We want a table-top walking humanoid robot to sell to clubs, schools and people who do small robot shows. Think about 100 a year. It's a mid-priced product: buyers compare it with other robots, so cost counts, but not ahead of walking well. It needs a warrior look that reads across a hall, with a face and lit eyes.

It walks on flat, smooth indoor surfaces in steps of at least 35 mm. Short steps are fine, and it needn't squat. It raises its arms forward and sideways to shoulder height, and turns its hands and head to either side. Each hand holds a 25 mm baton, and carries 50 g with the arm straight out. Keep it under 400 mm tall, anything on the head included, and under 2.5 kg. One foot must take a 40 N landing anywhere on its sole. It runs off its own battery for a ten-minute show. It will fall over, and a fall on its back mustn't wreck the electronics. I also want one switch that cuts the drives whatever the software is doing. Customers keep spare standard-size hobby servos, so use those: case 40.4 x 20 x 36.7 mm, ears with four holes on 49.5 x 10 mm, 25-tooth output. The round horns they own are 22 mm across, with four M2 threads on a 16.6 mm circle.

We can call on the usual suppliers for a kit firm: machine shops, moulders, sheet-metal people, a foundry, print bureaus, board assemblers, plastics and foam cutters, and the hobby distributors.

# The design

## What a step, a landing and a raised arm ask

The working mass is 2.2 kg, the sum of the pieces, and the limit is 2.5 kg. Four cases set the sizes:

- **One foot.** The ankles stand 90 mm apart. At the limit, lifting a foot while upright puts 2.5 × 9.81 × 0.045 = 1.10 N m on the other ankle. The ankle's servo doesn't bear that steadily, so the robot must lean first.
- **Landing.** 40 N at the sole's edge.
- **Arm out.** 50 g acts 159 mm from the shoulder axis, 0.08 N m on top of the arm's own weight.
- **Everything stalled.** The battery and its plug must survive it.

Steady torque is taken as a third of stall.

## How few axes will walk

Each leg gets hip roll, hip pitch, knee and ankle roll. Each arm gets shoulder pitch, shoulder roll, twist, elbow and fingers. With the neck that makes 19.

| Choice | Taken | Alternative | Why it loses |
|---|---|---|---|
| Leg | Four axes | Separate ankle pitch | One more 58 mm link makes 362 + 58 = 420 mm |
| Servos | Four grades | Leg grade everywhere | 19 × 3.2 A × 6.6/6 = 67 A, above a 60 A plug |
| Leg joints | Held on both sides | Horn only | 40 N at 26 mm puts 1.0 N m across the output shaft |
| Brackets | 1.5 mm folded aluminium | Sintered nylon | About 40 times less stiff, so walls of about 5 mm |

Both legs lean 22 degrees. The roll axes are 143 mm apart in height, so the hips move 143 × sin 22° = 54 mm, enough to bring the weight over the standing foot. The thigh swings 21 degrees either side of plumb: 2 × 58 × sin 21° = 42 mm a step.

## Torque, axis by axis

| Axis | Needs, N m | Steady, N m |
|---|---|---|
| Hip roll | 0.75 to 0.96, estimate | 1.17 |
| Hip pitch | Less than the knee; its lever is 21 mm shorter in the stride | 1.17 |
| Knee | 0.75, estimate | 0.87 |
| Ankle roll | 2.2 × 9.81 × 0.038 = 0.82, weight at the sole's outer edge | 0.87 |
| Shoulder pitch | 0.40, estimate | 0.53 |
| Shoulder roll | Less than pitch; its lever is 17 mm shorter | 0.53 |
| Twist | 0.15, estimate | 0.21 |
| Elbow | About 0.1, estimate | 0.21 |
| Fingers | 0.49 N ÷ (2 × 0.3 friction) × 0.08 m = 0.07 | 0.21 |
| Neck | Only the head's inertia and the drag of the chain and the lamps' leads | 0.21 |

The shoulder grade's 0.53 N m would not carry the legs, so knees and ankles get 2.6 N m servos. In the hip roll even these would fall short at the top of its estimate, with 0.87 against 0.96 N m, so the hips get 3.5 N m servos.

## One cradle and two yokes round a fixed servo

A cradle holds the servo by its ears, and a yoke straddles it. One cheek screws to the horn. The other holds a 3 x 8 x 4 flanged bearing, clamped to a post in the cradle's back wall. Cradle and yokes repeat the horn's hole circle round an 8 mm hole, which in a yoke's cheek also takes the bearing. Twelve identical cradles, six straight yokes and six offset ones make the legs and most of the arms. Neck, shoulder pitch and twist hang on their output shafts alone.

The twist cradle sits 6 mm forward on its neighbour. On the pattern's centre its back wall would reach 30 mm behind the arm's middle, where the shoulder's cheek stands at 26 mm.

## Feet that take the landing

The foot is 118 mm long and 68 mm wide over its rims. At the toe, 40 N acts 57 mm ahead of the cradle's flat base: 2.28 N m on 58 x 1.5 mm of sheet is 105 MPa. The 5052 sheet yields near 190 MPa, and the turned-up rims add to that margin.

The servos are the limit. The sole's heel edge lies 72 mm behind the hip pitch axis, and in a full step the toe's edge lies as far ahead of it: 40 × 0.072 = 2.9 N m, where the knees' servos stall at 2.6. A rear foot that drops back at full stride lands with its heel edge 85 mm behind the axis: 40 × 0.085 = 3.4 N m. All four hip servos therefore stall at 3.5 N m, which also gives the hip roll 3.5 ÷ 3 = 1.17 N m steadily. It comes from slower gearing at the same 3.2 A, to suit pack, leg fuses and sockets; the 275 degrees a second that remain are ample for the stride's 29 ÷ 0.3 = 97. The knee's lever to the heel edge is 64 mm, and 40 × 0.064 = 2.56 N m just stays under its 2.6. Margins of 3% and under 2% don't cover the spread between servos: stall torque must be measured at 6 V on several of each grade, and if it falls short, the heel must be shortened or the servos made stronger.

In a full lean the lifted foot's outer edge is 108 mm outside its hip roll axis, which asks 4.3 N m. The hip holds 40 N only out to 3.5 ÷ 40 = 0.0875 m, so on the sole's outer 20 mm the joint gives way for a moment. The buyer must decide: is 40 N there with the leg upright enough, at 40 × 0.055 = 2.2 N m, or are hip roll servos above 4.3 N m, which the model doesn't have, worth their price?

## A chest closed into a box

Both shoulders at stall put 3.2 N m into the chest. The breastplate's 27 mm section alone would see 3200 ÷ 10.1 mm³ = 316 MPa and yield. Four stays, from the back plate and the battery tray, therefore reach the shoulder servos' rear ear screws. The stress left in the closed box at stall is still to be worked out before release. The battery lies between foam buffers on the tray.

## Hands that clasp a baton

Two plates hold the elbow and finger servos back to front and end in the thumb. Five finger plates close as one. When shut they leave about 20 mm beside the thumb, so a 25 mm baton is clasped before they reach their stop. The 4 mm edges are blunter than sheet metal's, and the thickness seats the bearing.

At stall each of the four horn screws carries 0.64 ÷ (4 × 0.0083) = 19 N. Brass sleeves clamp on the horn and spread that on the plastic, at 19 ÷ (3.2 × 4) = 1.5 MPa.

## Power, stop and leads

All servos stalled draw 43.9 A at 6 V, or 48 A at 6.6 V. The lithium iron phosphate pack gives 52 A. Each limb has its own fused and switched rail. A rocker in the back plate feeds the transistor through which all the rails' gate drivers return, so it cuts every drive without software.

Ten cable ties take the leads' pull. The free lengths between the limb ties are a sixth longer than the joints need.

## What each shop makes

| Pieces | Material | Process, and what it asks |
|---|---|---|
| 33 brackets | Aluminium 5052-H32, 1.5 mm | Laser, brake, tumble, anodise; 1.5 mm inside radii; clinch holes drilled, yoke seats reamed in line |
| Waist hub | Aluminium 6061-T6 | Turned, drilled and tapped |
| Palm and finger plates | ABS, 4 mm | Laser; flat outlines, the idler finger's bearing seat reamed |
| Visor, lid, back cover, pivot pads | PA12 | Sintered; bosses and ribs need no tool |
| Soles | Rubber, 0.5 mm | Laser |
| Crest, battery pads | Foam | Laser |
| Controller board | FR4 | Four-layer board |

A hundred robots a year don't repay moulds for this many shapes. Servos, horns, bearings, pack, connectors, fasteners, lamps and the chain are bought.

## Building and mending it

1. Press in the bearings, and clinch posts and nuts.
2. Join pelvis, hub and hip servos, then chest, tray and back.
3. Fit board and battery, then hang the finished legs and build up the arms.
4. Fit the head, plug in and tie the leads, and screw on the cover.

A cradled servo slides out of its cradle's open side once its horn, pivot and ear screws are out and the yoke is off. Every servo lead ends in a keyed plug.

## Check against the brief

| Target | Verdict |
|---|---|
| Under 400 mm | Met: 362 mm to the crest |
| Under 2.5 kg | Met on estimate: the sum of the pieces gives 2.2 kg, so weigh the first one |
| Steps of 35 mm | 42 mm by geometry; balance to be tested |
| Arms, hands, head | Met: arms 90 degrees forward, with nothing in hand, and 120 out; hands and head 90 each way |
| 25 mm baton | Met: the shut fingers leave about 20 mm, so they grip it before their stop |
| 50 g, arm out | Within steady torque on estimate; to be tested |
| 40 N anywhere on the sole | Missed on the sole's outer 20 mm in a full lean, where the hip roll gives way; not yet shown elsewhere, with 3.4 of 3.5 N m used in the hip and 2.56 of 2.6 in the knee, both on nominal stall torque |
| Ten-minute show | To be tested: 1.5 Ah allows 9 A on average |
| Fall on the back | To be tested; a 35 mm deep cover guards the board |
| Stop switch | Provided in the circuit; to be tested |
| Standard servos and horns | Met in the cradles, with 41 mm openings for the 40.4 mm case; a spare's lead needs the board's keyed plug and may need lengthening; in the hands its four case screws must also match the pivot pad, to be tested |
| Warrior look, lit eyes | Crest, visor, two lamps and chain are drawn; whether they read across a hall must be judged in one, on the first robot |
| Mid-range cost | Not costed; prices for 100 sets of servos, brackets and boards must be had before release |

I accept these trade-offs, except the one marked open:

- The robot can't squat or kneel, and has no hip axis to steer with.
- It sags without power.
- Even with the stronger servos the hip roll has only about a fifth in hand, on an estimate, and extra mass eats it. The ankle roll has less, with 0.82 of 0.87 N m used. This point stays open: read both servos' currents in a full lean, and if they exceed a third of stall, take out mass or fit stronger servos.
- The hands hang against the thighs, so an arm must swing forward before it moves inward.
- Rods thinner than 20 mm are only pinched at the fingertips.

design.py (build123d, millimetres) builds the pieces and their assembly, and ends with product, the parts list, where each made piece names the folder of its shop programs. Part 1 of 3:

FILE: design.py
"""Table-top biped with 19 hobby servos in folded aluminium brackets. It faces -y; +x is its left."""
import math
from collections import defaultdict

from build123d import *


# Sheet and the hole pattern that all brackets share
SHEET = 1.5
BEND_R = 1.5
BEND_ZONE = SHEET + BEND_R
RELIEF = 1.5
BIG_HOLE = 8
GRID = 8.3  # four small holes on a circle of 16.6
M2_HOLE, M3_HOLE = 2.4, 3.4
CLINCH_HOLE = 4.2  # drilled, for self-clinching M3 nuts and standoffs
BRACKET_W = 25
CORNER_HOLES = [(x * 2 * GRID, y * GRID) for x in (1, -1) for y in (1, -1)]  # by which a cradle is screwed to a foot or yoke

# Standard-size servo: z is the output's axis, the ears' underside is z = 0, the long end points to -x
SERVO_L, SERVO_W = 40.4, 20
SERVO_UP, SERVO_DOWN = 10, 26.7
SERVO_MID = 10.1  # from the axis to the case's middle, and to its short end
EARS_L, EAR_T, EAR_HOLE = 54.5, 2.5, 4.4
EAR_PITCH, EAR_ACROSS = 49.5, 10
COLLAR_D, COLLAR_H, GEAR_COVER_D, GEAR_COVER_AT = 13, 1.6, 10, 8
SPLINE_D, SPLINE_TEETH, SPLINE_TOP, OUTPUT_FOOT = 5.9, 25, 15.4, 7
LEAD_Z, LEAD_NOSE = -22.7, 2
WINDOW_L, WINDOW_W = 41, 20.6
HORN_D, HORN_T, HORN_HUB_D, HORN_FACE = 22, 2.5, 9, 17
EAR_HOLES = [(x * EAR_PITCH / 2 - SERVO_MID, y * EAR_ACROSS / 2) for x in (1, -1) for y in (1, -1)]
EYELET_D, EYELET_L, EYELET_FLANGE_D, EYELET_T = 4.3, 2.4, 6.5, 0.3  # one in each ear hole centres the screw and takes its clamping force
CASE_SCREWS = [(x * (SERVO_L - 5) / 2 - SERVO_MID, y * (SERVO_W - 5) / 2) for x in (1, -1) for y in (1, -1)]
TOP_SEAM, FLOOR_SEAM, CASE_THREAD_TOP = -3, -19, 4

# Servo cradle
CRADLE_L, CRADLE_BACK_L, CRADLE_DEPTH = 58, 46, 32
CRADLE_MID = CRADLE_DEPTH / 2
SEAT = 14  # from the servo's axis to the outside of the cradle's base
WALL_TOP = 10
TIE_WINDOW_W, TIE_WINDOW_H = 9, 7  # through the bend between base and back wall, for a cable tie
CRADLE_SHIFT = 6  # of the twist servo's cradle on the roll servo's, so that the shoulder's cheeks pass it with room for a lead

# Yokes
YOKE_INSIDE = 52
YOKE_HALF = YOKE_INSIDE / 2 + SHEET
YOKE_MID = YOKE_INSIDE / 2 - HORN_FACE  # from the servo's ears back to the yoke's middle
REACH = 29  # from the axis to the outside of the web
OFFSET, OFFSET_SLANT = 17, 40

# Idler pivot
BEARING_BORE, BEARING_D, BEARING_W, FLANGE_D, FLANGE_T = 3, 8, 4, 9.5, 1  # flanged ball bearing 3 x 8 x 4
CHEEK_SEAT, FINGER_SEAT = 7.99, 7.95  # reamed; press fits for it in aluminium and in plastic
SEAT_MOUTH = 8.6  # lead-in of both seats
PIVOT_POST_L = 3  # standoff clinched into the cradle's back wall
PIVOT_DEPTH = CRADLE_DEPTH - SHEET + PIVOT_POST_L  # from the servo's ears to the shoulder of the bearing's inner ring
FINGER_PIVOT_DEPTH = YOKE_INSIDE - HORN_FACE - FLANGE_T
PAD_T, PAD_RIM_T, PAD_RIM_H, PAD_PLAY, PAD_BOSS_D, PAD_NOSE_D = 2, 1.2, 2, 0.15, 9, 6.4
PAD_H = PIVOT_DEPTH - SERVO_DOWN
INSERT_D, INSERT_L = 4, 5  # heat-set insert M3

# Foot, about the middle of its cradle
FOOT_W, TOE, HEEL, TOE_R, HEEL_R = 58, 70, 48, 12, 8
RIM_L, RIM_ANGLE, RIM_FROM, RIM_TO = 7, 60, -54, 38
TOE_HOLE, TOE_HOLE_X, TOE_HOLE_Y = 13, 12.7, -56
COUNTERSINK = 4.5  # ISO 10642 M2
SOLE_T, SOLE_HOLE = 0.5, 5.5

THIGH_LEAN = 8
SHOULDER_PITCH, SHOULDER_ROLL, ARM_TWIST, ELBOW_BEND = (0, -2), (10, -1), (5, 10), (11, 2)
GRIP_SHUT = (0, 2)
HEAD_TILT = 6

# Gait in degrees: the legs' lean to the side, the free ankle's push, and each thigh from the plumb line at full stride
SIDE_LEAN, ANKLE_PUSH, THIGH_SWING = 22, 12, 21

# Pelvis and waist
PELVIS_W, PELVIS_D, PELVIS_H, PELVIS_HOLE, PELVIS_HOLE_DROP = 28, 27, 26.5, 20, 13.5
PELVIS_POSTS, PELVIS_BOLT = [(GRID, 0), (-GRID, 0)], (0, GRID)  # two posts tie its sides together
PELVIS_POST_L, PELVIS_POST_THREAD = PELVIS_W - 2 * SHEET, 7
HUB_D, HUB_H, EDGE_BREAK = 26, 14, 0.5
HIP_X = PELVIS_W / 2 + SEAT
HIP_Z = SOLE_T + SHEET + 3 * SEAT + 2 * REACH + 2 * REACH * math.cos(math.radians(THIGH_LEAN))
WAIST_Y = CRADLE_MID - YOKE_MID
PELVIS_TOP = HIP_Z + 31
WAIST_Z = PELVIS_TOP + HUB_H

# Chest; heights from its middle
CHEST_Z = WAIST_Z + 35
CHEST_FRONT = -SEAT
CHEST_W, CHEST_H, CHEST_TAB_H, CHEST_TAB_X = 125, WINDOW_L, 61, 29
SHOULDER_X, CHEST_SLIT_X, CHEST_PATTERN_X = 59, 52.5, 48
BREAST_W, SPINE_W, BREAST_TOP = 47, 27, 38
BREAST_BOTTOM = WAIST_Z - CHEST_Z
BREAST_LIP_Y, BREAST_FOOT_Y, NECK_BOLT_Y = -2, 20, -6
NECK_Y, NECK_SPACER_L, NECK_SKIRT, NECK_FROM, NECK_TO = 22, 8, 13, -10.5, 61.5
NECK_TOP = CHEST_Z + BREAST_TOP - SHEET
NECK_Z = NECK_TOP - SHEET - NECK_SPACER_L - EAR_T

# Back, battery and board
BACK_Y, BACK_W, BACK_LIP_Y, BAND_BOTTOM, SKIRT_BOTTOM = 64, 86, 52, -12, -46
BACK_WINDOWS = [(2.5, 50, 33), (-26.5, 30, 15), (-53.5, 40, 10)]  # height of the middle, width, height
STAY_X = SHOULDER_X - SHEET  # four stays, from back plate and tray, lie inside the chest's tabs
STAY_END, STAY_W, STAY_ROOT = 0.5, (CHEST_TAB_H - CHEST_H) / 2, 22
SWITCH_X, SWITCH_Z, SWITCH_CUT = -44.5, 1, (19.2, 13)  # rocker switch 21 x 15, upright
PACK_L, PACK_W, PACK_H, PACK_Y, CUSHION_T = 86, 30, 17, 46, 1  # two lithium iron phosphate cells in a hard case
BUFFER_L, BUFFER_W, BUFFER_T, BUFFER_SQUEEZE, BUFFER_X, BUFFER_H = 16, 8, 4, 1, 25, 8.5  # foam before and behind the pack
TRAY_LIP_H, TRAY_LIP_END, TRAY_NOSE_Y, STRAP_W, STRAP_T = 13, 33.5, -5, 12, 0.8
TRAY_Z = WAIST_Z + SHEET
TRAY_FRONT = PACK_Y - PACK_W / 2 - BUFFER_T + BUFFER_SQUEEZE - SHEET
BOARD_L, BOARD_W, BOARD_R, BOARD_T, BOARD_Z, STANDOFF_L = 88, 64, 2, 1.6, -16, 8  # its x points up and its y to the left
BOARD_HOLES = [(x * 40, y * 28) for x in (1, -1) for y in (1, -1)]
SOCKET_STEP, SOCKET_ROW, PIN_PITCH, PIN_HOLE, SOCKET_H, PLUG_H = 7.2, 26, 2.54, 1.2, 3.2, 12.7  # Molex KK
SOCKETS = [((k - 4.5) * SOCKET_STEP, y * SOCKET_ROW) for y in (1, -1) for k in range(10)]
LEG_SOCKETS, EYE_SOCKET, NECK_SOCKET, SWITCH_SOCKET_AT = 4, 9, 19, (-SOCKET_STEP, 0)
INLET_AT, INLET_PITCH, INLET_HOLE, INLET_SECTION, INLET_L, INLET_PLUG_L = (-29, 0), 7.2, 2.7, (15.5, 8.3), 16.35, 8  # XT60, right-angled
COVER_W, COVER_H, COVER_D, COVER_WALL, COVER_R, COVER_MOUTH, COVER_LIP = BOARD_W + 5, BOARD_L + 5, 35, 1.6, 4, 46, 3.5
LUG_W, LUG_T, LUG_X, LUG_TOP, LUG_BOTTOM = 8, 2.5, 38.5, 20, -40.5
BACK_TOP, BACK_BOTTOM = BOARD_Z + COVER_H / 2, BOARD_Z - COVER_H / 2
TIE_HOLE_X, TIE_HOLE_Z = 44, BACK_TOP - 3.5
TRAY_SCREWS, LOWER_LUGS, UPPER_LUGS = ([(x, z), (-x, z)] for x, z in ((14, LUG_BOTTOM), (LUG_X, LUG_BOTTOM), (LUG_X, LUG_TOP)))
BOARD_POSTS = [(y, BOARD_Z + x) for x, y in BOARD_HOLES]

# Head; the visor's sizes are about its pivots
HEAD_YOKE_W, HEAD_PIVOT_H, HEAD_EYE_Y = 91, 21.5, 9
VISOR_W, VISOR_FRONT, VISOR_BACK, VISOR_LOW, VISOR_HIGH = 80, -20, 24, -8, 14
VISOR_WALL, VISOR_R, VISOR_BOSS_D = 1.2, 2.5, 9
VISOR_MID, VISOR_H = (VISOR_LOW + VISOR_HIGH) / 2, VISOR_HIGH - VISOR_LOW
EYE_X, EYE_SEAT = 26.5, 5
LID_SCREWS = [(x * (VISOR_W / 2 - 4), VISOR_MID + z * (VISOR_H / 2 - 4)) for x, z in ((1, 1), (-1, 1), (1, -1), (-1, -1))]
CREST_T, CREST_BASE, CREST_H, CREST_R, CREST_FAN, CREST_TUFTS, CREST_Y = 10, 34, 46, 58, 70, 9, 5

# Hand: x outward and z up from the elbow's axis; fingers about their own axis
HAND_T, HAND_SPACER_D, HAND_SPACER_L = 4, 7, 10
GRIP_AT = (25, -22)
LEAD_SLOT_W, LEAD_SLOT_TO = 4, 17  # from a servo's axis, for its lead turned along the case
PALM_OUTLINE = [(-14.5, 19), (-14.5, -41), (-8.5, -44), (-10.5, -79), (1.5, -79), (3.5, -44), (9, -41), (41, -41), (41, 19)]
THUMB_HOLES = [(-3, -52), (-4.5, -73)]
KNUCKLE_R, FINGER_ROOT = 13, -27
SLEEVE_BORE, SLEEVE_D, SLEEVE_FLANGE_D = 2.2, 3.2, 5  # through the driven finger: each horn screw clamps its sleeve on the horn, not the plastic
WASHER_D, WASHER_T = 7, 0.5  # ISO 7089 M3, under every head and nut that bears on a hand's plate
FINGER_BLADE = [(KNUCKLE_R, -51), (4, -64), (-9, -75), (-33, -75), (-42, -71), (-31, -60), (-18, -54), (-9, -56), (-2, -49)]
FINGER_HOLES = [(4.5, -33), (3.5, -54), (-12, -69), (-33, -68)]

# Cable ties, as drawn tight
TIE_L, TIE_H, TIE_W, TIE_T = 9.6, 8.8, 2.5, 1  # the round loop, and the strap
SHIN_TIE_SPAN, THIGH_TIE_SPAN, ARM_TIE_SPAN = 8.8, BRACKET_W + 0.2, 11.4  # flat loops that hold leads on a sheet
LEADS_FLAT, LEADS_ON_EDGE, ARM_LEADS = (3, 6), (4, 4), (4.3, 6)  # height and width that two leads, or an arm's three, take under the strap
THIGH_TIE_AT = 23.5  # above the knee's axis

# Chain: from the head's right ear over the chest, under the pelvis, and up to the battery tray
CHAIN_WIRE, CHAIN_W, CHAIN_PITCH, JUMP_RING_R, CHAIN_EYE = 1, 4.2, 6, 3.2, (49.5, STAY_END + 3.5)
CHAIN_WAY = [(-42, -5, 288), (-36, -17.5, 271), (-34, -18, 240), (-32.5, -20, 208), (-26, -32, 176), (-19, -34, 146), (-10, -35, 124),
             (2, -35, 108), (17, -35, 102), (32, -37, 111), (43, -36, 131), (49, -33, 156), (51, -22, 178), (50.5, -11, 199)]

X, Y, Z = Vector(1, 0, 0), Vector(0, 1, 0), Vector(0, 0, 1)
ON_FLOOR = (Align.CENTER, Align.CENTER, Align.MIN)
THROUGH = 200


# ---------------------------------------------------------------- sketches that several pieces use
def sheet_section(*corners):
    """Section of folded sheet: one face runs through the corners, and the metal lies to its left."""
    points = [Vector(*c) for c in corners]
    lefts = [Z.cross(b - a).normalized() for a, b in zip(points, points[1:])]
    sides = list(zip([lefts[0], *lefts], [*lefts, lefts[-1]]))
    others = [p + (m + n) * (SHEET / (1 + m.dot(n))) for p, (m, n) in zip(points, sides)]
    with BuildSketch(mode=Mode.PRIVATE) as section:
        Polygon(*points, *others[::-1], align=None)
        for p, q, (m, n) in list(zip(points, others, sides))[1:-1]:
            outer, inner = (p, q) if m.cross(n).Z > 0 else (q, p)
            fillet(section.vertices().sort_by_distance(outer)[0], BEND_R + SHEET)
            fillet(section.vertices().sort_by_distance(inner)[0], BEND_R)
    return section.sketch


def rounded_outline(points, radius):
    with BuildSketch(mode=Mode.PRIVATE) as outline:
        Polygon(*points, align=None)
        fillet(outline.vertices(), radius)
    return outline.sketch


def both_sides(half):
    """An outline that is symmetric about x = 0, from its right half."""
    return [*half, *[(-x, y) for x, y in half[::-1]]]


def cross_holes(x=0, y=0):
    return [(x + GRID, y), (x, y + GRID), (x - GRID, y), (x, y - GRID)]


def hole_pattern(*centres, within=THROUGH, big=BIG_HOLE):
    """The set's pattern about each centre: a big hole with four small ones, as far as they lie within x = +-within."""
    small = {(round(x, 3), round(y, 3)) for c in centres for x, y in cross_holes(*c) if abs(x) < within}
    with BuildSketch(mode=Mode.PRIVATE) as pattern:
        with Locations(*centres):
            Circle(big / 2)
        with Locations(*sorted(small)):
            Circle(M2_HOLE / 2)
    return pattern.sketch


def waist_pattern():
    with BuildSketch(mode=Mode.PRIVATE) as pattern:
        Circle(BIG_HOLE / 2)
        with PolarLocations(GRID, 4, 45):
            Circle(M3_HOLE / 2)
    return pattern.sketch


def spline_outline(play):
    with BuildSketch(mode=Mode.PRIVATE) as teeth:
        Polygon(*[X.rotate(Axis.Z, 180 * k / SPLINE_TEETH) * (SPLINE_D / 2 + play - 0.3 * (k % 2)) for k in range(2 * SPLINE_TEETH)], align=None)
    return teeth.sketch


def sole_outline(inset):
    with BuildSketch(mode=Mode.PRIVATE) as outline:
        with Locations((0, (HEEL - TOE) / 2)):
            Rectangle(FOOT_W - 2 * inset, TOE + HEEL - 2 * inset)
        fillet(outline.vertices().group_by(Axis.Y)[0], TOE_R - inset)
        fillet(outline.vertices().group_by(Axis.Y)[-1], HEEL_R - inset)
        with Locations((TOE_HOLE_X, TOE_HOLE_Y), (-TOE_HOLE_X, TOE_HOLE_Y)):
            Circle(TOE_HOLE / 2 + inset, mode=Mode.SUBTRACT)
    return outline.sketch


# ---------------------------------------------------------------- folded brackets
def make_servo_cradle():
    """Holds a servo by its ears on two tabs, either way round; the back wall takes the pivot post of a joint that has one."""
    notch = BEND_ZONE + 1
    with BuildPart() as cradle:
        extrude(Plane.YZ * sheet_section((WALL_TOP, 0), (-SEAT, 0), (-SEAT, -CRADLE_DEPTH), (WALL_TOP, -CRADLE_DEPTH)), CRADLE_L / 2, both=True)
        with BuildSketch(Plane.XZ):
            Polygon(*both_sides([(CRADLE_BACK_L / 2, -CRADLE_DEPTH - 1), (CRADLE_BACK_L / 2, -12), (CRADLE_L / 2, -7), (CRADLE_L / 2, 1)]), align=None)
            Rectangle(WINDOW_L, 2 * notch, mode=Mode.SUBTRACT)
            with Locations(*[(s * (WINDOW_L - RELIEF) / 2, -notch) for s in (1, -1)]):
                Circle(RELIEF / 2, mode=Mode.SUBTRACT)
        extrude(amount=THROUGH, both=True, mode=Mode.INTERSECT)
        with Locations((0, SHEET / 2 - SEAT, -notch / 2)):
            Box(WINDOW_L - 2 * RELIEF, SHEET, notch)  # tongue between the tabs
        fillet(cradle.edges().filter_by(Axis.Z).group_by(Axis.Y)[-1], 2)
        with BuildSketch(Plane.XZ):
            with Locations((0, -CRADLE_MID)):
                add(hole_pattern((-2 * GRID, 0), (0, 0), (2 * GRID, 0), within=2.5 * GRID))
                with GridLocations(2 * CRADLE_SHIFT, 2 * GRID, 2, 2):
                    Circle(M2_HOLE / 2)
        extrude(amount=SEAT, mode=Mode.SUBTRACT)
        with GridLocations(EAR_PITCH, EAR_ACROSS, 2, 2):
            Hole(M3_HOLE / 2, SHEET)
        with Locations((SERVO_MID, 0, SHEET - CRADLE_DEPTH), (-SERVO_MID, 0, SHEET - CRADLE_DEPTH)):
            Hole(CLINCH_HOLE / 2, SHEET)
        with BuildSketch(Plane.XY.offset(-CRADLE_MID - BRACKET_W / 2)):  # the tie's window ends at the edge of a yoke's web
            with Locations((0, -SEAT)):
                RectangleRounded(TIE_WINDOW_W, 2 * TIE_WINDOW_H, 1.5)
        extrude(amount=-CRADLE_MID, mode=Mode.SUBTRACT)
    return cradle.part


def yoke(offset, slant):
    """Two round-ended cheeks about the z axis; the web stands at x = REACH, shifted along y by offset."""
    r, a = BRACKET_W / 2, math.radians(slant)
    touch = (-r * math.sin(a), r * math.cos(a))
    knees = [((offset + s * (r - r / math.cos(a))) / math.tan(a) if slant else REACH / 2, offset + s * r) for s in (1, -1)]
    with BuildPart() as bracket:
        extrude(Plane.XZ * sheet_section((-r - 1, -YOKE_HALF), (REACH, -YOKE_HALF), (REACH, YOKE_HALF), (-r - 1, YOKE_HALF)), THROUGH, both=True)
        with BuildSketch() as cheek:
            with BuildLine():
                Polyline(touch, knees[0], (REACH + 1, offset + r), (REACH + 1, offset - r), knees[1], (-touch[0], -touch[1]))
                CenterArc((0, 0), r, 90 + slant, 180)
            make_face()
            if slant:
                fillet(cheek.vertices().sort_by_distance(knees[0])[0], 8)
                fillet(cheek.vertices().sort_by_distance(knees[1])[0], 2)
            add(hole_pattern((0, 0), big=CHEEK_SEAT), mode=Mode.SUBTRACT)
        extrude(amount=THROUGH, both=True, mode=Mode.INTERSECT)
        with Locations(Pos(0, 0, YOKE_HALF), Rot(180, 0, 0) * Pos(0, 0, YOKE_HALF)):
            CounterSinkHole(CHEEK_SEAT / 2, SEAT_MOUTH / 2, SHEET, 90)
        web = Plane((REACH, offset, 0), x_dir=Z, z_dir=-X)
        extrude(web * hole_pattern((-2 * GRID, 0), (0, 0), (2 * GRID, 0), within=2.5 * GRID), SHEET, mode=Mode.SUBTRACT)
    return bracket.part


def make_straight_yoke():
    return yoke(0, 0)


def make_offset_yoke():
    return yoke(OFFSET, OFFSET_SLANT)


def make_foot():
    corner = FOOT_W / 2 + BEND_ZONE * math.tan(math.radians(RIM_ANGLE / 2))
    tip = Vector(corner, 0) + X.rotate(Axis.Z, RIM_ANGLE) * RIM_L
    with BuildPart() as foot:
        extrude(Plane.XZ.offset(-RIM_TO) * sheet_section((-tip.X, tip.Y), (-corner, 0), (corner, 0), (tip.X, tip.Y)), RIM_TO - RIM_FROM)
        fillet([e for e in foot.edges().filter_by(GeomType.LINE) if abs(e.length - SHEET) < 0.01], 4)
        extrude(sole_outline(0), SHEET)
        with Locations((TOE_HOLE_X, TOE_HOLE_Y), (-TOE_HOLE_X, TOE_HOLE_Y)):
            Hole(TOE_HOLE / 2)
        with Locations(Rot(180, 0, 0)):
            with Locations(*CORNER_HOLES):
                CounterSinkHole(M2_HOLE / 2, COUNTERSINK / 2, counter_sink_angle=90)
    return foot.part


def make_sole():
    with BuildPart() as sole:
        extrude(sole_outline(1), SOLE_T)
        with Locations(*CORNER_HOLES):
            Hole(SOLE_HOLE / 2)  # the key reaches the foot's screws
    return sole.part


def make_pelvis():
    """Top, two sides for the hip cradles, and a front with one large hole. The top's middle is the origin."""
    w, d, below = PELVIS_W / 2, PELVIS_D / 2, BEND_ZONE + RELIEF
    with BuildPart() as pelvis:
        extrude(Plane.XZ.offset(-d) * sheet_section((w, -PELVIS_H), (w, 0), (-w, 0), (-w, -PELVIS_H)), PELVIS_D - below)
        extrude(Plane.YZ * sheet_section((0, 0), (-d, 0), (-d, -PELVIS_H)), w - below, both=True)
        with Locations((0, SHEET / 2 - d, -PELVIS_H)):
            Box(PELVIS_W, SHEET, PELVIS_H - below, align=ON_FLOOR)
        with Locations(*[(s * (w - SHEET / 2), SHEET + 0.3 - d, -PELVIS_H) for s in (1, -1)]):
            Box(SHEET, below, PELVIS_H - below, align=(Align.CENTER, Align.MIN, Align.MIN))
        fillet([e for e in pelvis.edges().group_by(Axis.Z)[0] if abs(e.length - SHEET) < 0.01], 2)
        extrude(waist_pattern(), -SHEET, mode=Mode.SUBTRACT)
        with BuildSketch(Plane.YZ):
            with Locations((0, HIP_Z + SERVO_MID - PELVIS_TOP)):
                with Locations(*PELVIS_POSTS, PELVIS_BOLT):
                    Circle(M2_HOLE / 2)
        extrude(amount=w, both=True, mode=Mode.SUBTRACT)
        with BuildSketch(Plane.XZ.offset(d)):
            with Locations((0, -PELVIS_HOLE_DROP)):
                Circle(PELVIS_HOLE / 2)
        extrude(amount=-SHEET, mode=Mode.SUBTRACT)
    return pelvis.part


def make_chest_plate():
    """Four tabs fold back and carry the shoulder servos by their ears."""
    h, slit = CHEST_H / 2, CHEST_H / 2 - RELIEF
    quarter = [(CHEST_W / 2, slit), (CHEST_SLIT_X, slit), (CHEST_SLIT_X, h), (CHEST_TAB_X, h)]
    with BuildPart() as chest:
        with BuildSketch(Plane.XZ.offset(-CHEST_FRONT)) as face:
            Polygon(*both_sides([*[(x, -z) for x, z in quarter[::-1]], *quarter]), align=None)
            with GridLocations(2 * CHEST_SLIT_X, CHEST_H - RELIEF, 2, 2):
                Circle(RELIEF / 2, mode=Mode.SUBTRACT)
            fillet([v for v in face.vertices() if abs(v.X) > CHEST_W / 2 - 0.1], 1)
        extrude(amount=-SHEET)
        tab = sheet_section((CHEST_TAB_X, CHEST_FRONT), (SHOULDER_X, CHEST_FRONT), (SHOULDER_X, WALL_TOP))
        for z in (h, -CHEST_TAB_H / 2):
            for side in (tab, tab.mirror(Plane.YZ)):
                extrude(Pos(0, 0, z) * side, CHEST_TAB_H / 2 - h, dir=Z)
        fillet(chest.edges().filter_by(Axis.X).group_by(Axis.Y)[-1], 2)
        fillet([e for e in chest.edges().filter_by(Axis.Y) if abs(abs(e.center().X) - CHEST_TAB_X) < 0.1], 1)
        patterns = hole_pattern(*[(x, z) for x in (-CHEST_PATTERN_X, 0, CHEST_PATTERN_X) for z in (GRID, -GRID)])
        extrude(Plane.XZ * patterns, THROUGH, mode=Mode.SUBTRACT)
        with BuildSketch(Plane.YZ):
            with GridLocations(EAR_ACROSS, EAR_PITCH, 2, 2):
                Circle(M3_HOLE / 2)
        extrude(amount=THROUGH, both=True, mode=Mode.SUBTRACT)
    return chest.part


def make_breastplate():
    """The raised centre of the chest; its upper lip takes the neck channel, its foot the waist hub."""
    front = CHEST_FRONT - SHEET
    with BuildPart() as breast:
        extrude(Plane.YZ * sheet_section((BREAST_LIP_Y, BREAST_TOP), (front, BREAST_TOP), (front, BREAST_BOTTOM), (BREAST_FOOT_Y, BREAST_BOTTOM)), SPINE_W / 2, both=True)
        fillet([e for e in breast.edges().filter_by(Axis.Z) if e.center().Y > front + BEND_ZONE], 2)
        with BuildSketch(Plane.XZ.offset(-front)):
            RectangleRounded(BREAST_W, CHEST_H, 1)
        extrude(amount=-SHEET)
        extrude(Plane.XZ * hole_pattern((0, GRID), (0, -GRID)), THROUGH, mode=Mode.SUBTRACT)
        extrude(Pos(0, WAIST_Y, BREAST_BOTTOM) * waist_pattern(), SHEET, mode=Mode.SUBTRACT)
        with Locations(*[(s * EAR_ACROSS / 2, NECK_BOLT_Y, BREAST_TOP) for s in (1, -1)]):
            Hole(M3_HOLE / 2, SHEET)
    return breast.part


def make_neck_channel():
    """Spans from the breastplate to the back plate; the neck servo hangs under it."""
    w = SPINE_W / 2
    with BuildPart() as channel:
        extrude(Plane.XZ.offset(-NECK_TO) * sheet_section((w, -NECK_SKIRT), (w, 0), (-w, 0), (-w, -NECK_SKIRT)), NECK_TO - NECK_FROM)
        fillet(channel.edges().filter_by(Axis.X).group_by(Axis.Z)[0], 3)
        with BuildSketch():
            with Locations((0, NECK_Y + GEAR_COVER_AT / 2)):
                SlotCenterToCenter(GEAR_COVER_AT, COLLAR_D + 1.5, rotation=90)
            with Locations(*[(y, NECK_Y - x) for x, y in EAR_HOLES]):
                Circle(M3_HOLE / 2)
            with Locations(*[(s * EAR_ACROSS / 2, NECK_BOLT_Y) for s in (1, -1)]):
                Circle(CLINCH_HOLE / 2)
        extrude(amount=-SHEET, mode=Mode.SUBTRACT)
    return channel.part


def make_back_plate():
    """Carries board, cover and switch; two stays fold forward to the upper ears of the shoulder servos"""
    back, root = BACK_Y + SHEET, STAY_X - BEND_ZONE - 1
    side = [(COVER_W / 2, BACK_BOTTOM), (COVER_W / 2, SKIRT_BOTTOM - 3), (BACK_W / 2, SKIRT_BOTTOM), (BACK_W / 2, BAND_BOTTOM), (root, BAND_BOTTOM), (root, BACK_TOP)]
    with BuildPart() as plate:
        for s in (1, -1):
            section = sheet_section((STAY_X, STAY_END), (STAY_X, back), (root, back))
            extrude(Pos(0, 0, BACK_TOP - STAY_ROOT) * (section if s > 0 else section.mirror(Plane.YZ)), STAY_ROOT, dir=Z)
        with BuildSketch(Plane.YZ):
            Polygon((STAY_END, BACK_TOP), (STAY_END, BACK_TOP - STAY_W), (WALL_TOP + 2, BACK_TOP - STAY_W), (BACK_Y - 8, BACK_TOP - STAY_ROOT), (back, BACK_TOP - STAY_ROOT),
                    (back, BACK_TOP), align=None)
        extrude(amount=THROUGH, both=True, mode=Mode.INTERSECT)
        fillet(plate.edges().filter_by(Axis.X).group_by(Axis.Y)[0], 2)
        extrude(Plane.YZ * sheet_section((back, BACK_TOP - 1), (back, BREAST_TOP), (BACK_LIP_Y, BREAST_TOP)), SPINE_W / 2, both=True)
        fillet([e for e in plate.edges().filter_by(Axis.Z) if abs(e.center().Y - BACK_LIP_Y) < 0.1], 2)
        with BuildSketch(Plane.XZ.offset(-back)) as face:
            Polygon(*both_sides(side), align=None)
            fillet([v for v in face.vertices() if v.Y < BACK_TOP - 1], 2)
            with Locations(*BOARD_POSTS, *UPPER_LUGS):
                Circle(CLINCH_HOLE / 2, mode=Mode.SUBTRACT)
            with Locations(*TRAY_SCREWS, *LOWER_LUGS, (TIE_HOLE_X, TIE_HOLE_Z), (-TIE_HOLE_X, TIE_HOLE_Z)):
                Circle(M3_HOLE / 2, mode=Mode.SUBTRACT)
            with Locations((SWITCH_X, SWITCH_Z)):
                Rectangle(*SWITCH_CUT, rotation=90, mode=Mode.SUBTRACT)
            with Locations((-SWITCH_X, SWITCH_Z)):
                RectangleRounded(*SWITCH_CUT, 4, rotation=90, mode=Mode.SUBTRACT)
            for z, width, height in BACK_WINDOWS:  # for lightness
                with Locations((0, z)):
                    RectangleRounded(width, height, 4, mode=Mode.SUBTRACT)
        extrude(amount=SHEET)
        with Locations(*[(y, NECK_Y - x, BREAST_TOP) for x, y in EAR_HOLES[2:]]):
            Hole(M3_HOLE / 2, SHEET)
        with BuildSketch(Plane.YZ):
            with Locations((EAR_ACROSS / 2, EAR_PITCH / 2)):
                Circle(M3_HOLE / 2)
        extrude(amount=THROUGH, both=True, mode=Mode.SUBTRACT)
    return plate.part


def make_battery_tray():
    """Its nose shares the waist screws, its skirt holds the back plate, and two stays reach the lower ears of the shoulder servos"""
    w, lip_x, middle = PACK_L / 2, SPINE_W / 2 + 2 * RELIEF, CHEST_Z - TRAY_Z
    root, stay_root, strap = TRAY_FRONT + BEND_ZONE + 1, STAY_X - BEND_ZONE - 1, PACK_Y - STRAP_W / 2 - 0.5
    inner = TRAY_LIP_END + 2 * RELIEF  # where a stay's wide root begins
    with BuildPart() as tray:
        extrude(Plane.YZ * sheet_section((BACK_Y, middle + SKIRT_BOTTOM), (BACK_Y, SHEET), (root, SHEET)), w, both=True)
        for x in (lip_x, -TRAY_LIP_END):
            extrude(Plane.YZ.offset(x) * sheet_section((TRAY_FRONT, TRAY_LIP_H), (TRAY_FRONT, 0), (root, 0)), TRAY_LIP_END - lip_x, dir=X)
        with Locations((0, (root + TRAY_NOSE_Y) / 2, 0)):
            Box(SPINE_W, root - TRAY_NOSE_Y, SHEET, align=ON_FLOOR)
        across = tray.edges().filter_by(Axis.Y).group_by(Axis.Z)
        fillet(across[0] + across[-1] + tray.edges().filter_by(Axis.Z).group_by(Axis.Y)[0], 2)
        with BuildPart() as stay:
            extrude(Plane.XZ.offset(-STAY_END) * sheet_section((stay_root, 0), (STAY_X, 0), (STAY_X, middle - CHEST_H / 2)), STAY_W, dir=Y)
            fillet(stay.edges().filter_by(Axis.X).group_by(Axis.Z)[-1], 2)
            with BuildSketch():
                Polygon((w, root), (inner, root), (inner, TRAY_FRONT - 3), (w + RELIEF, STAY_END + 4), (w + RELIEF + 4, STAY_END), (stay_root, STAY_END), (stay_root, strap - 6),
                        (stay_root - 6, strap), (w, strap), align=None)
            extrude(amount=SHEET)
        mirror(stay.part, Plane.YZ)
        with BuildSketch():
            with Locations((0, WAIST_Y)):
                add(waist_pattern())
            with Locations(*[(s * (x - RELIEF), root) for x in (lip_x, inner) for s in (1, -1)]):
                Circle(RELIEF)  # wide reliefs beside the lips
            with Locations((0, PACK_Y + 1)):
                with GridLocations(26, 0, 3, 1):
                    Circle(9.5)  # for lightness
            with Locations(CHAIN_EYE):
                Circle(M2_HOLE / 2)
        extrude(amount=SHEET, mode=Mode.SUBTRACT)
        with BuildSketch(Plane.XZ):
            with Locations(*[(x, middle + z) for x, z in TRAY_SCREWS + LOWER_LUGS]):
                Circle(CLINCH_HOLE / 2)
        extrude(amount=-THROUGH, mode=Mode.SUBTRACT)
        with BuildSketch(Plane.YZ):
            with Locations((EAR_ACROSS / 2, middle - EAR_PITCH / 2)):
                Circle(M3_HOLE / 2)
        extrude(amount=THROUGH, both=True, mode=Mode.SUBTRACT)
    return tray.part


def make_head_yoke():
    w, r = HEAD_YOKE_W / 2, BRACKET_W / 2
    top = HEAD_PIVOT_H + r + 1
    with BuildPart() as bracket:
        extrude(Plane.XZ * sheet_section((-w, top), (-w, 0), (w, 0), (w, top)), BRACKET_W, both=True)
        with BuildSketch(Plane.YZ):
            SlotCenterToCenter(2 * HEAD_PIVOT_H, BRACKET_W, rotation=90)
            with Locations((0, HEAD_PIVOT_H)):
                Circle(M3_HOLE / 2, mode=Mode.SUBTRACT)
            with Locations((-HEAD_EYE_Y, HEAD_PIVOT_H)):
                Circle(M2_HOLE / 2, mode=Mode.SUBTRACT)  # eye for the chain
        extrude(amount=THROUGH, both=True, mode=Mode.INTERSECT)
        extrude(hole_pattern((0, 0)), SHEET, mode=Mode.SUBTRACT)
    return bracket.part


# ---------------------------------------------------------------- turned piece
def make_waist_hub():
    with BuildPart() as hub:
        Cylinder(HUB_D / 2, HUB_H, align=ON_FLOOR)
        chamfer(hub.edges().filter_by(GeomType.CIRCLE), EDGE_BREAK)
        Hole(BIG_HOLE / 2)
        with PolarLocations(GRID, 4, 45):
            Hole(3 / 2)  # M3 right through
    return hub.part


# ---------------------------------------------------------------- hands
def make_pivot_pad():
    """Caps the floor of a servo that has no cradle: its rim centres it, the four case screws hold it, and an insert takes the pivot screw"""
    length, width = SERVO_L + 2 * PAD_PLAY, SERVO_W + 2 * PAD_PLAY
    with BuildPart() as pad:
        with BuildSketch(Plane.XY.offset(-PAD_RIM_H)):
            with Locations((-SERVO_MID, 0)):
                RectangleRounded(length + 2 * PAD_RIM_T, width + 2 * PAD_RIM_T, 1 + PAD_RIM_T)
        extrude(amount=PAD_RIM_H + PAD_T)
        with BuildSketch():
            with Locations((-SERVO_MID, 0)):
                RectangleRounded(length, width, 1)
        extrude(amount=-PAD_RIM_H, mode=Mode.SUBTRACT)
        chamfer(pad.faces().sort_by(Axis.Z)[0].inner_wires()[0].edges(), 0.3)
        fillet(pad.faces().sort_by(Axis.Z)[-1].edges(), 0.5)
        Cylinder(PAD_BOSS_D / 2, PAD_H, align=ON_FLOOR)
        chamfer(pad.faces().sort_by(Axis.Z)[-1].edges(), (PAD_BOSS_D - PAD_NOSE_D) / 2)  # clear of the bearing's outer ring
        Hole(INSERT_D / 2)
        with Locations(*CASE_SCREWS):
            Hole(M2_HOLE / 2)
    return pad.part


def make_palm_plate():
    """Two of these hold the elbow and finger servos back to front, and end in the fixed thumb."""
    with BuildPart() as palm:
        with BuildSketch():
            add(rounded_outline(PALM_OUTLINE, 4))
            with Locations((0, -SERVO_MID), (GRIP_AT[0], GRIP_AT[1] + SERVO_MID)):
                Rectangle(WINDOW_W, WINDOW_L, mode=Mode.SUBTRACT)
                with GridLocations(EAR_ACROSS, EAR_PITCH, 2, 2):
                    Circle(M3_HOLE / 2, mode=Mode.SUBTRACT)
            for x, y, s in ((0, 0, 1), (*GRIP_AT, -1)):  # the lead's grommet and the lead pass here
                with Locations((x, y + s * SERVO_MID)):
                    Rectangle(6, 2 * (LEAD_NOSE + 0.5), mode=Mode.SUBTRACT)
                    RectangleRounded(LEAD_SLOT_W, 2 * (LEAD_SLOT_TO - SERVO_MID), 1, mode=Mode.SUBTRACT)
            with Locations(*THUMB_HOLES):
                Circle(M3_HOLE / 2, mode=Mode.SUBTRACT)
        extrude(amount=HAND_T)
    return palm.part


def finger(root):
    with BuildPart() as plate:
        with BuildSketch():
            add(rounded_outline([*FINGER_BLADE, *root], 3))
            with Locations(*FINGER_HOLES):
                Circle(M3_HOLE / 2, mode=Mode.SUBTRACT)
        extrude(amount=HAND_T)
    return plate.part


def outer_finger(bore, sleeve_holes):
    with BuildPart() as plate:
        add(finger([(-2, -30), (-KNUCKLE_R, -8), (-KNUCKLE_R, 4), (KNUCKLE_R, 4)]))
        with BuildSketch():
            Rectangle(3 * KNUCKLE_R, KNUCKLE_R, align=(Align.CENTER, Align.MIN))
        extrude(amount=HAND_T, mode=Mode.SUBTRACT)
        Cylinder(KNUCKLE_R, HAND_T, align=ON_FLOOR)
        Hole(bore / 2)
        if sleeve_holes:
            with Locations(*cross_holes()):
                Hole(SLEEVE_D / 2)
    return plate.part


def make_driven_finger():
    return outer_finger(BIG_HOLE, True)


def make_idler_finger():
    with BuildPart() as plate:
        add(outer_finger(FINGER_SEAT, False))
        with Locations(Pos(0, 0, HAND_T), Rot(180, 0, 0)):
            CounterSinkHole(FINGER_SEAT / 2, SEAT_MOUTH / 2, HAND_T, 90)
    return plate.part


def make_middle_finger():
    return finger([(-2, FINGER_ROOT), (KNUCKLE_R, FINGER_ROOT)])


# ---------------------------------------------------------------- head
def make_visor():
    rim, boss_end = VISOR_BACK - VISOR_WALL, HEAD_YOKE_W / 2 - SHEET
    with BuildPart() as visor:
        with BuildSketch(Plane.XZ.offset(-rim)):
            with Locations((0, VISOR_MID)):
                RectangleRounded(VISOR_W, VISOR_H, VISOR_R)
        extrude(amount=rim - VISOR_FRONT)
        fillet(visor.faces().sort_by(Axis.Y)[0].edges(), 1.5)
        with BuildSketch(Plane.XZ.offset(-rim)):
            with Locations((0, VISOR_MID)):
                RectangleRounded(VISOR_W - 2 * VISOR_WALL, VISOR_H - 2 * VISOR_WALL, VISOR_R - VISOR_WALL)
        extrude(amount=rim - VISOR_FRONT - VISOR_WALL, mode=Mode.SUBTRACT)
        with BuildSketch(Plane.XZ.offset(-rim)):  # bosses for the lid's screws
            with Locations(*LID_SCREWS):
                RectangleRounded(6, 6, 1.5)
                Circle(1.7 / 2, mode=Mode.SUBTRACT)
        extrude(amount=8)
        with BuildSketch(Plane.XZ.offset(-VISOR_FRONT - EYE_SEAT)):  # seats for the lamps
            with Locations((EYE_X, VISOR_MID), (-EYE_X, VISOR_MID)):
                Circle(VISOR_BOSS_D / 2)
        extrude(amount=EYE_SEAT - VISOR_WALL)
        with BuildSketch(Plane.XZ):
            with Locations((EYE_X, VISOR_MID), (-EYE_X, VISOR_MID)):
                Circle(5.2 / 2)
        extrude(amount=THROUGH, mode=Mode.SUBTRACT)
        for side in (1, -1):
            with Locations(Plane((side * boss_end, 0, 0), z_dir=-side * X)):
                Cylinder(VISOR_BOSS_D / 2, INSERT_L + 2, align=ON_FLOOR)
                Cylinder(INSERT_D / 2, INSERT_L + 2, align=ON_FLOOR, mode=Mode.SUBTRACT)
    return visor.part


def make_visor_lid():
    """Closes the head at the back"""
    with BuildPart() as lid:
        with BuildSketch(Plane.XZ.offset(-VISOR_BACK)):
            with Locations((0, VISOR_MID)):
                RectangleRounded(VISOR_W, VISOR_H, VISOR_R)
        extrude(amount=VISOR_WALL)
        with BuildSketch(Plane.XZ.offset(VISOR_WALL - VISOR_BACK)):  # ribs that centre it in the visor
            with Locations((0, VISOR_MID)):
                RectangleRounded(VISOR_W - 18, VISOR_H - 2 * VISOR_WALL - 0.6, 2)
                RectangleRounded(VISOR_W - 21, VISOR_H - 2 * VISOR_WALL - 3.6, 0.5, mode=Mode.SUBTRACT)
        extrude(amount=2)
        chamfer(lid.faces().sort_by(Axis.Y)[0].outer_wire().edges(), 0.5)
        with BuildSketch(Plane.XZ):
            with Locations(*LID_SCREWS):
                Circle(2.6 / 2)
            with Locations((0, VISOR_MID)):
                Circle(5 / 2)  # for the lamps' leads
        extrude(amount=-THROUGH, mode=Mode.SUBTRACT)
    return lid.part


def make_crest():
    hub = Vector(0, CREST_H - CREST_R)
    rim = [hub + Y.rotate(Axis.Z, CREST_FAN * (k / (2 * CREST_TUFTS) - 0.5)) * (CREST_R - 1.8 * (1 - k % 2)) for k in range(2 * CREST_TUFTS + 1)]
    with BuildPart() as crest:
        with BuildSketch():
            with BuildLine():
                Polyline(rim[-1], (-CREST_BASE / 2, 0), (CREST_BASE / 2, 0), rim[0])
                for k in range(CREST_TUFTS):
                    ThreePointArc(*rim[2 * k:2 * k + 3])
            make_face()
        extrude(amount=CREST_T)
    return crest.part


# ---------------------------------------------------------------- board and battery
def make_controller_board():
    with BuildPart() as board:
        with BuildSketch():
            RectangleRounded(BOARD_L, BOARD_W, BOARD_R)
            with Locations(*BOARD_HOLES):
                Circle(3.2 / 2, mode=Mode.SUBTRACT)
            with Locations(*SOCKETS):
                with GridLocations(0, PIN_PITCH, 1, 3):
                    Circle(PIN_HOLE / 2, mode=Mode.SUBTRACT)
            with Locations(INLET_AT):
                with GridLocations(0, INLET_PITCH, 1, 2):
                    Circle(INLET_HOLE / 2, mode=Mode.SUBTRACT)
            with Locations(SWITCH_SOCKET_AT):
                with GridLocations(0, PIN_PITCH, 1, 2):
                    Circle(PIN_HOLE / 2, mode=Mode.SUBTRACT)
        extrude(amount=BOARD_T)
    return board.part


def make_back_cover():
    """Passes a fall on the back round the board into the back plate; leads, battery plug, USB and start button use its open ends"""
    rim = Plane.XZ.offset(-BACK_Y - SHEET)
    with BuildPart() as cover:
        with BuildSketch(rim):
            with Locations((0, BOARD_Z)):
                RectangleRounded(COVER_W, COVER_H, COVER_R)
        extrude(amount=-COVER_D)
        fillet(cover.faces().sort_by(Axis.Y)[-1].edges(), COVER_R - 1)
        offset(amount=-COVER_WALL, openings=cover.faces().sort_by(Axis.Y)[0])
        with BuildSketch():
            with Locations((0, BACK_Y + SHEET)):
                RectangleRounded(COVER_MOUTH, 2 * (COVER_D - COVER_LIP), 2)
        extrude(amount=THROUGH, both=True, mode=Mode.SUBTRACT)
        with BuildSketch(rim):
            with Locations((0, BOARD_Z)):
                with GridLocations(26, 6, 2, 12):
                    SlotOverall(21, 3)  # vents
        extrude(amount=-THROUGH, mode=Mode.SUBTRACT)
        with BuildSketch(rim):
            for x, z in UPPER_LUGS + LOWER_LUGS:
                with Locations((x, z)):
                    Circle(LUG_W / 2)
                    Rectangle(LUG_X - COVER_W / 2 + COVER_WALL, LUG_W, align=(Align.MAX if x > 0 else Align.MIN, Align.CENTER))
                    Circle(M3_HOLE / 2, mode=Mode.SUBTRACT)
        extrude(amount=-LUG_T)
    return cover.part


def make_battery_buffer():
    with BuildPart() as buffer:
        with BuildSketch():
            RectangleRounded(BUFFER_L, BUFFER_W, 2)
        extrude(amount=BUFFER_T)
    return buffer.part


def make_battery_cushion():
    with BuildPart() as cushion:
        with BuildSketch():
            RectangleRounded(PACK_L - 4, PACK_W - 6, 3)
        extrude(amount=CUSHION_T)
    return cushion.part


# ---------------------------------------------------------------- bought units
def make_servo_case(screw_holes=False):
    with BuildPart() as case:
        with Locations((-SERVO_MID, 0, -SERVO_DOWN)):
            Box(SERVO_L, SERVO_W, SERVO_UP + SERVO_DOWN, align=ON_FLOOR)
        chamfer(case.edges().filter_by(Axis.Y).group_by(Axis.Z)[-1].sort_by(Axis.X)[0], 3)
        fillet(case.edges().filter_by(Axis.Z), 1)
        for z in (TOP_SEAM, FLOOR_SEAM):  # seams between top, body and floor
            with BuildSketch(Plane.XY.offset(z)):
                with Locations((-SERVO_MID, 0)):
                    Rectangle(SERVO_L + 1, SERVO_W + 1)
                    RectangleRounded(SERVO_L - 0.6, SERVO_W - 0.6, 0.7, mode=Mode.SUBTRACT)
            extrude(amount=0.3, mode=Mode.SUBTRACT)
        with BuildSketch():
            with Locations((-SERVO_MID, 0)):
                RectangleRounded(EARS_L, SERVO_W, 1.6)
            with Locations(*EAR_HOLES):
                Circle(EAR_HOLE / 2, mode=Mode.SUBTRACT)
        extrude(amount=EAR_T)
        with BuildSketch(Plane.XZ):  # a rib on each ear
            with Locations((-SERVO_MID, EAR_T)):
                Polygon(*both_sides([(EARS_L / 2 - 1, 0), (SERVO_L / 2, 2)]), align=None)
        extrude(amount=0.7, both=True)
        with BuildSketch(Plane.XY.offset(SERVO_UP)):
            Circle(COLLAR_D / 2)
            with Locations((-GEAR_COVER_AT, 0)):
                Circle(GEAR_COVER_D / 2)
        extrude(amount=COLLAR_H)
        with Locations((0, 0, OUTPUT_FOOT)):
            Cylinder(SPLINE_D / 2 + 0.05, SERVO_UP, align=ON_FLOOR, mode=Mode.SUBTRACT)
        with Locations((SERVO_MID + LEAD_NOSE / 2, 0, LEAD_Z)):
            Box(LEAD_NOSE, 5.4, 3.4)  # the lead's grommet
        with Locations(*[(x, y, -SERVO_DOWN) for x, y in CASE_SCREWS]):
            Cylinder(1.8, 0.6, align=ON_FLOOR, mode=Mode.SUBTRACT)  # sunk heads of the four case screws
            if screw_holes:
                Cylinder(2.2 / 2, SERVO_DOWN + TOP_SEAM, align=ON_FLOOR, mode=Mode.SUBTRACT)
                Cylinder(2 / 2, SERVO_DOWN + CASE_THREAD_TOP, align=ON_FLOOR, mode=Mode.SUBTRACT)
    return case.part


def make_servo_output():
    with BuildPart() as output:
        with Locations((0, 0, OUTPUT_FOOT)):
            Cylinder(SPLINE_D / 2, SERVO_UP + COLLAR_H - OUTPUT_FOOT, align=ON_FLOOR)
        extrude(Pos(0, 0, SERVO_UP + COLLAR_H) * spline_outline(-0.02), SPLINE_TOP - SERVO_UP - COLLAR_H)
        with Locations((0, 0, SPLINE_TOP)):
            Hole(3 / 2, 6)
    return output.part


def make_horn():
    low = SERVO_UP + COLLAR_H + 0.5
    with BuildPart() as horn:
        with Locations((0, 0, low)):
            Cylinder(HORN_HUB_D / 2, HORN_FACE - low, align=ON_FLOOR)
        with Locations((0, 0, HORN_FACE - HORN_T)):
            Cylinder(HORN_D / 2, HORN_T, align=ON_FLOOR)
        chamfer(horn.faces().sort_by(Axis.Z)[-1].edges(), 0.5)
        extrude(Pos(0, 0, low) * spline_outline(0), SPLINE_TOP - low, mode=Mode.SUBTRACT)
        Hole(3.2 / 2)
        with Locations(*cross_holes()):
            Hole(2 / 2)
    return horn.part


def ring(bore, outside, length):
    with BuildPart() as sleeve:
        Cylinder(outside / 2, length, align=ON_FLOOR)
        Hole(bore / 2)
    return sleeve.part


def make_eyelet(bore, outside, length, flange):
    with BuildPart() as eyelet:
        Cylinder(flange / 2, EYELET_T, align=ON_FLOOR)
        Cylinder(outside / 2, length, align=(Align.CENTER, Align.CENTER, Align.MAX))
        Hole(bore / 2)
    return eyelet.part


def make_clinch_nut():
    with BuildPart() as nut:
        Cylinder(6.3 / 2, 1.5, align=ON_FLOOR)
        Cylinder(CLINCH_HOLE / 2, 0.9, align=(Align.CENTER, Align.CENTER, Align.MAX))
        Hole(3 / 2)
    return nut.part


def make_bearing_inner_ring():
    return ring(BEARING_BORE, 4.6, BEARING_W)


def make_bearing_outer_ring():
    with BuildPart() as outer:
        Cylinder(BEARING_D / 2, BEARING_W, align=ON_FLOOR)
        chamfer(outer.faces().sort_by(Axis.Z)[-1].edges(), 0.2)
        Cylinder(FLANGE_D / 2, FLANGE_T, align=ON_FLOOR)
        Hole(4.66 / 2)
        with Locations((0, 0, 0), (0, 0, BEARING_W)):
            Cylinder(6.8 / 2, 0.6, mode=Mode.SUBTRACT)  # the shields lie below the faces
    return outer.part


def pan_screw(d, length, head_d, head_h):
    with BuildPart() as screw:
        with BuildSketch(Plane.XZ):
            Polygon((0, -length), (0.38 * d, -length), (d / 2, 0.12 * d - length), (d / 2, 0), (head_d / 2, 0), (head_d / 2, 0.45 * head_h),
                    (0.42 * head_d, 0.8 * head_h), (0.29 * head_d, head_h), (0, head_h), align=None)
        revolve(axis=Axis.Z)
        with Locations((0, 0, head_h)):  # cross recess
            Box(0.5 * head_d, 0.12 * head_d, 1.1 * head_h, mode=Mode.SUBTRACT)
            Box(0.12 * head_d, 0.5 * head_d, 1.1 * head_h, mode=Mode.SUBTRACT)
    return screw.part


def make_m2_screw(length):
    return pan_screw(2, length, 4, 1.6)


def make_m3_screw(length):
    return pan_screw(3, length, 5.6, 2.4)


def make_lid_screw():
    return pan_screw(2.2, 6.5, 4.2, 1.8)


def make_foot_screw():
    with BuildPart() as screw:
        with BuildSketch(Plane.XZ):
            Polygon((0, -5), (0.8, -5), (1, -4.8), (1, -1.24), (2.24, 0), (0, 0), align=None)
        revolve(axis=Axis.Z)
        with BuildSketch():
            RegularPolygon(1.3 / 2, 6, major_radius=False)
        extrude(amount=-0.9, mode=Mode.SUBTRACT)
    return screw.part

def make_nut(d, flats, height, collar=0):
    with BuildPart() as nut:
        with BuildSketch():
            RegularPolygon(flats / 2, 6, major_radius=False)
        extrude(amount=height)
        if collar:
            Cylinder(flats / 2 - 0.2, height + collar, align=ON_FLOOR)
        Hole(d / 2)
    return nut.part


def make_insert():
    with BuildPart() as insert:
        Cylinder(INSERT_D / 2, INSERT_L, align=(Align.CENTER, Align.CENTER, Align.MAX))
        Hole(3 / 2)
    return insert.part


def make_eye_lamp():
    with BuildPart() as lamp:
        Cylinder(5 / 2, 8.6, align=ON_FLOOR)
        fillet(lamp.faces().sort_by(Axis.Z)[-1].edges(), 2.4)
        Cylinder(5.8 / 2, 1, align=ON_FLOOR)
        with Locations((1.25, 0, -4), (-1.25, 0, -4)):
            Box(0.5, 0.5, 4, align=ON_FLOOR)
    return lamp.part


def make_socket(pins):
    """Pins at 2.54 with a keying wall, Molex KK."""
    with BuildPart() as socket:
        Box(5.8, pins * PIN_PITCH, SOCKET_H, align=ON_FLOOR)
        with Locations((2.5, 0, 0)):
            Box(0.8, (pins - 1) * PIN_PITCH, 11.7, align=ON_FLOOR)
        with Locations((0, 0, -3.2)):
            with GridLocations(0, PIN_PITCH, 1, pins):
                Box(0.64, 0.64, 14, align=ON_FLOOR)
    return socket.part


def make_plug(pins):
    width = pins * PIN_PITCH + 0.3
    with BuildPart() as plug:
        with Locations((-0.35, 0, 0)):
            Box(4.8, width, PLUG_H, align=ON_FLOOR)
        with Locations((2.4, width / 2 - 0.65, 0), (2.4, 0.65 - width / 2, 0)):
            Box(0.8, 1.2, 7, align=ON_FLOOR)  # keying ribs
        with GridLocations(0, PIN_PITCH, 1, pins):
            Box(0.6, 0.6, 8.5, align=ON_FLOOR, mode=Mode.SUBTRACT)  # the contacts grip the pins
    return plug.part


def inlet_outline(inset):
    """The keyed outline of an XT60 connector, in the plane of its mouth."""
    with BuildSketch(Plane.YZ, mode=Mode.PRIVATE) as outline:
        Rectangle(*[size - 2 * inset for size in INLET_SECTION])
        chamfer(outline.vertices().group_by(Axis.X)[0], 2.6 - inset / 2)
    return outline.sketch


def make_battery_socket():
    """Its mouth is the origin, and its pins turn down into the board."""
    with BuildPart() as socket:
        extrude(inlet_outline(0), INLET_L + 1.85)
        extrude(inlet_outline(0.7), 7.5, mode=Mode.SUBTRACT)
        with Locations((INLET_L, 0, -INLET_SECTION[1] / 2 - 3)):
            with GridLocations(0, INLET_PITCH, 1, 2):
                Cylinder(2.4 / 2, 4, align=ON_FLOOR)
    return socket.part


def make_battery_plug():
    with BuildPart() as plug:
        extrude(inlet_outline(0), -INLET_PLUG_L)
        extrude(inlet_outline(0.68), 7.3)
    return plug.part


def make_battery():
    with BuildPart() as pack:
        Box(PACK_L, PACK_W, PACK_H, align=ON_FLOOR)
        fillet(pack.edges(), 2)
    return pack.part


def make_battery_strap():
    high = SHEET + CUSHION_T + PACK_H
    with BuildPart() as strap:
        for grow, mode in ((STRAP_T, Mode.ADD), (0, Mode.SUBTRACT)):
            with BuildSketch(Plane.XZ) as loop:
                with Locations((0, high / 2)):
                    Rectangle(PACK_L + 2 * grow, high + 2 * grow)
                fillet(loop.vertices().group_by(Axis.Y)[-1], 2 + grow)
            extrude(amount=STRAP_W / 2, both=True, mode=mode)
    return strap.part


def make_power_switch():
    with BuildPart() as switch:
        Box(21, 15, 2, align=ON_FLOOR)
        fillet(switch.edges().filter_by(Axis.Z), 1)
        with BuildSketch(Plane.XZ):
            Polygon((-8.3, 2), (8.3, 2), (8.3, 5), (0, 3.2), (-8.3, 2.4), align=None)
        extrude(amount=5, both=True)
        with Locations((0, 0, -11)):
            Box(SWITCH_CUT[0] - 0.2, SWITCH_CUT[1] - 0.3, 11, align=ON_FLOOR)
        with BuildSketch(Plane.XZ):  # snap wedges behind the panel
            Polygon(*both_sides([(SWITCH_CUT[0] / 2 - 0.1, -8), (SWITCH_CUT[0] / 2 + 0.5, -SHEET - 0.1), (SWITCH_CUT[0] / 2 - 0.1, -SHEET)]), align=None)
        extrude(amount=2.8, both=True)
        with Locations((3.5, 0, -17), (-3.5, 0, -17)):
            Box(0.8, 4.8, 6, align=ON_FLOOR)
    return switch.part


def jump_rings():
    """Where the chain's two rings hang in their eyes, at the head's ear and the tray's stay: x points along the chain."""
    eyes = [Vector((SHEET - HEAD_YOKE_W) / 2, NECK_Y - HEAD_EYE_Y, NECK_Z + HORN_FACE + HEAD_PIVOT_H), Vector(*CHAIN_EYE, TRAY_Z + SHEET / 2)]
    pulls, bores = [Vector(0, -2, -1).normalized(), -Y], [X, Z]
    hang = (M2_HOLE - CHAIN_WIRE) / 2 - 0.1 + JUMP_RING_R
    return [Plane(eye + pull * hang, x_dir=pull, z_dir=pull.cross(bore)) for eye, pull, bore in zip(eyes, pulls, bores)]


def make_jump_ring():
    with BuildPart() as loop:
        Torus(JUMP_RING_R, CHAIN_WIRE / 2)
    return loop.part


def make_pelvis_post():
    with BuildPart() as post:
        Cylinder(4 / 2, PELVIS_POST_L, align=ON_FLOOR)
        with Locations((0, 0, PELVIS_POST_L), Rot(180, 0, 0)):
            Hole(2 / 2, PELVIS_POST_THREAD)
    return post.part


def make_cable_tie():
    """Drawn tight: its flat side lies on the sheet at x = 0, and the leads pass along z."""
    with BuildPart() as tie:
        with Locations((TIE_L / 2, TIE_H / 2 + 1.5, 0)):
            Box(4, 3, TIE_W + 1.5)  # head
        for grow, mode in ((TIE_T, Mode.ADD), (0, Mode.SUBTRACT)):
            with BuildSketch() as loop:
                with Locations((TIE_L / 2, 0)):
                    Rectangle(TIE_L + 2 * grow, TIE_H + 2 * grow)
                fillet(loop.vertices().group_by(Axis.X)[-1], TIE_H / 2 - 0.2 + grow)
                fillet(loop.vertices().group_by(Axis.X)[0], 0.2 + grow)
            extrude(amount=TIE_W / 2, both=True, mode=mode)
    return tie.part


def make_flat_tie(span, strip, leads):
    """Drawn tight round a strip of sheet, whose far face lies at x = 0; the leads pass along z between the near face and the strap."""
    top, width = strip + leads[0], leads[1]
    with BuildPart() as tie:
        with BuildSketch() as loop:
            Polygon((0, -span / 2), (strip, -span / 2), (top, -width / 2), (top, width / 2), (strip, span / 2), (0, span / 2), align=None)
            fillet(loop.vertices().group_by(Axis.X)[-1], 2)
            inside = loop.sketch
            offset(amount=TIE_T)
            add(inside, mode=Mode.SUBTRACT)
        extrude(amount=TIE_W / 2, both=True)
        with Locations((top + 1.5, 0, 0)):
            Box(3, 4, TIE_W + 1.5)  # head
    return tie.part


# ---------------------------------------------------------------- places
places, bodies, links = defaultdict(list), defaultdict(list, torso=[]), {"torso": Location()}
joins, joints, drives, tools, servos = [], [], [], [], {}

# By grade: name as sold, grams, stall torque in N m (a third of it is borne steadily) and degrees a second, both at the loaded pack's 6 V
GRADES = {"Leg": ("hobby servo, standard size, digital, steel gears, 65 g, 4.8 to 7.4 V; at 6 V 2.6 N m, 3.2 A at stall", 65, 2.6, 375),
          "Hip": ("hobby servo, standard size, digital, slow steel gears, 65 g, 4.8 to 7.4 V; at 6 V 3.5 N m, 3.2 A at stall", 65, 3.5, 275),
          "Shoulder": ("hobby servo, standard size, metal gears, two ball bearings, 55 g, 4.8 to 7.2 V; at 6 V 1.6 N m, 2.3 A at stall", 55, 1.6, 300),
          "Light": ("hobby servo, standard size, resin gears, ball bearing, 41 g, 4.8 to 7.2 V; at 6 V 0.64 N m, 1.3 A at stall", 41, 0.64, 350)}


def frame(origin, x, z):
    return Location(Plane(origin, x_dir=x, z_dir=z))


def spot(at, *point):
    return (at * Pos(*point)).position


def way(at, direction):
    return spot(at, direction) - at.position


def listed(vector):
    return [round(v, 4) for v in vector]


def put(piece, at, body):
    places[piece].append(at)
    name = f"{piece}-{len(places[piece])}"
    bodies[body].append(name)
    return name


def step(names, at=None, *moves):
    """One step of the order; the moves lead from the place outward, in the frame at."""
    entry = {"put": names if isinstance(names, list) else [names]}
    if len(moves) == 1:
        entry.update({"from": listed(way(at, moves[0].normalized())), "travel": moves[0].length})
    elif moves:
        entry["path"] = [listed(way(at, move)) for move in moves]
    return entry


def group(name, steps, at=None, *moves):
    return [{"group": name, "steps": steps}, step("@" + name, at, *moves)]


def bolts(screw, nut, at, holes, grip, body, *nut_moves, travel=14):
    """Screws whose heads bear on z = 0 of the frame, and their nuts under grip."""
    screws = [put(screw, at * Pos(x, y), body) for x, y in holes]
    nuts = [put(nut, at * Pos(x, y, -grip) * Rot(180, 0, 30), body) for x, y in holes]
    return [step(screws, at, Z * travel), step(nuts, at, *(nut_moves or [Z * -14]))]


def bracket_bolts(at, holes, body, *nut_moves):
    return bolts("M2x5 screw", "M2 nut", at, holes, 2 * SHEET, body, *nut_moves)


def clinched(piece, sheet, seats, body="torso"):
    """Self-clinching nuts or standoffs, pressed into a sheet from the side of their heads."""
    names = [put(piece, seat, body) for seat in seats]
    joins.extend([name, sheet, "press"] for name in names)
    return step(names, seats[0], Z * (12 if piece == "Clinch nut" else -12))


def behind_back(points, y, facing=Y):
    """Frames at (x, z) from the chest's middle, on the plane y."""
    return [frame((x, y, CHEST_Z + z), X, facing) for x, z in points]
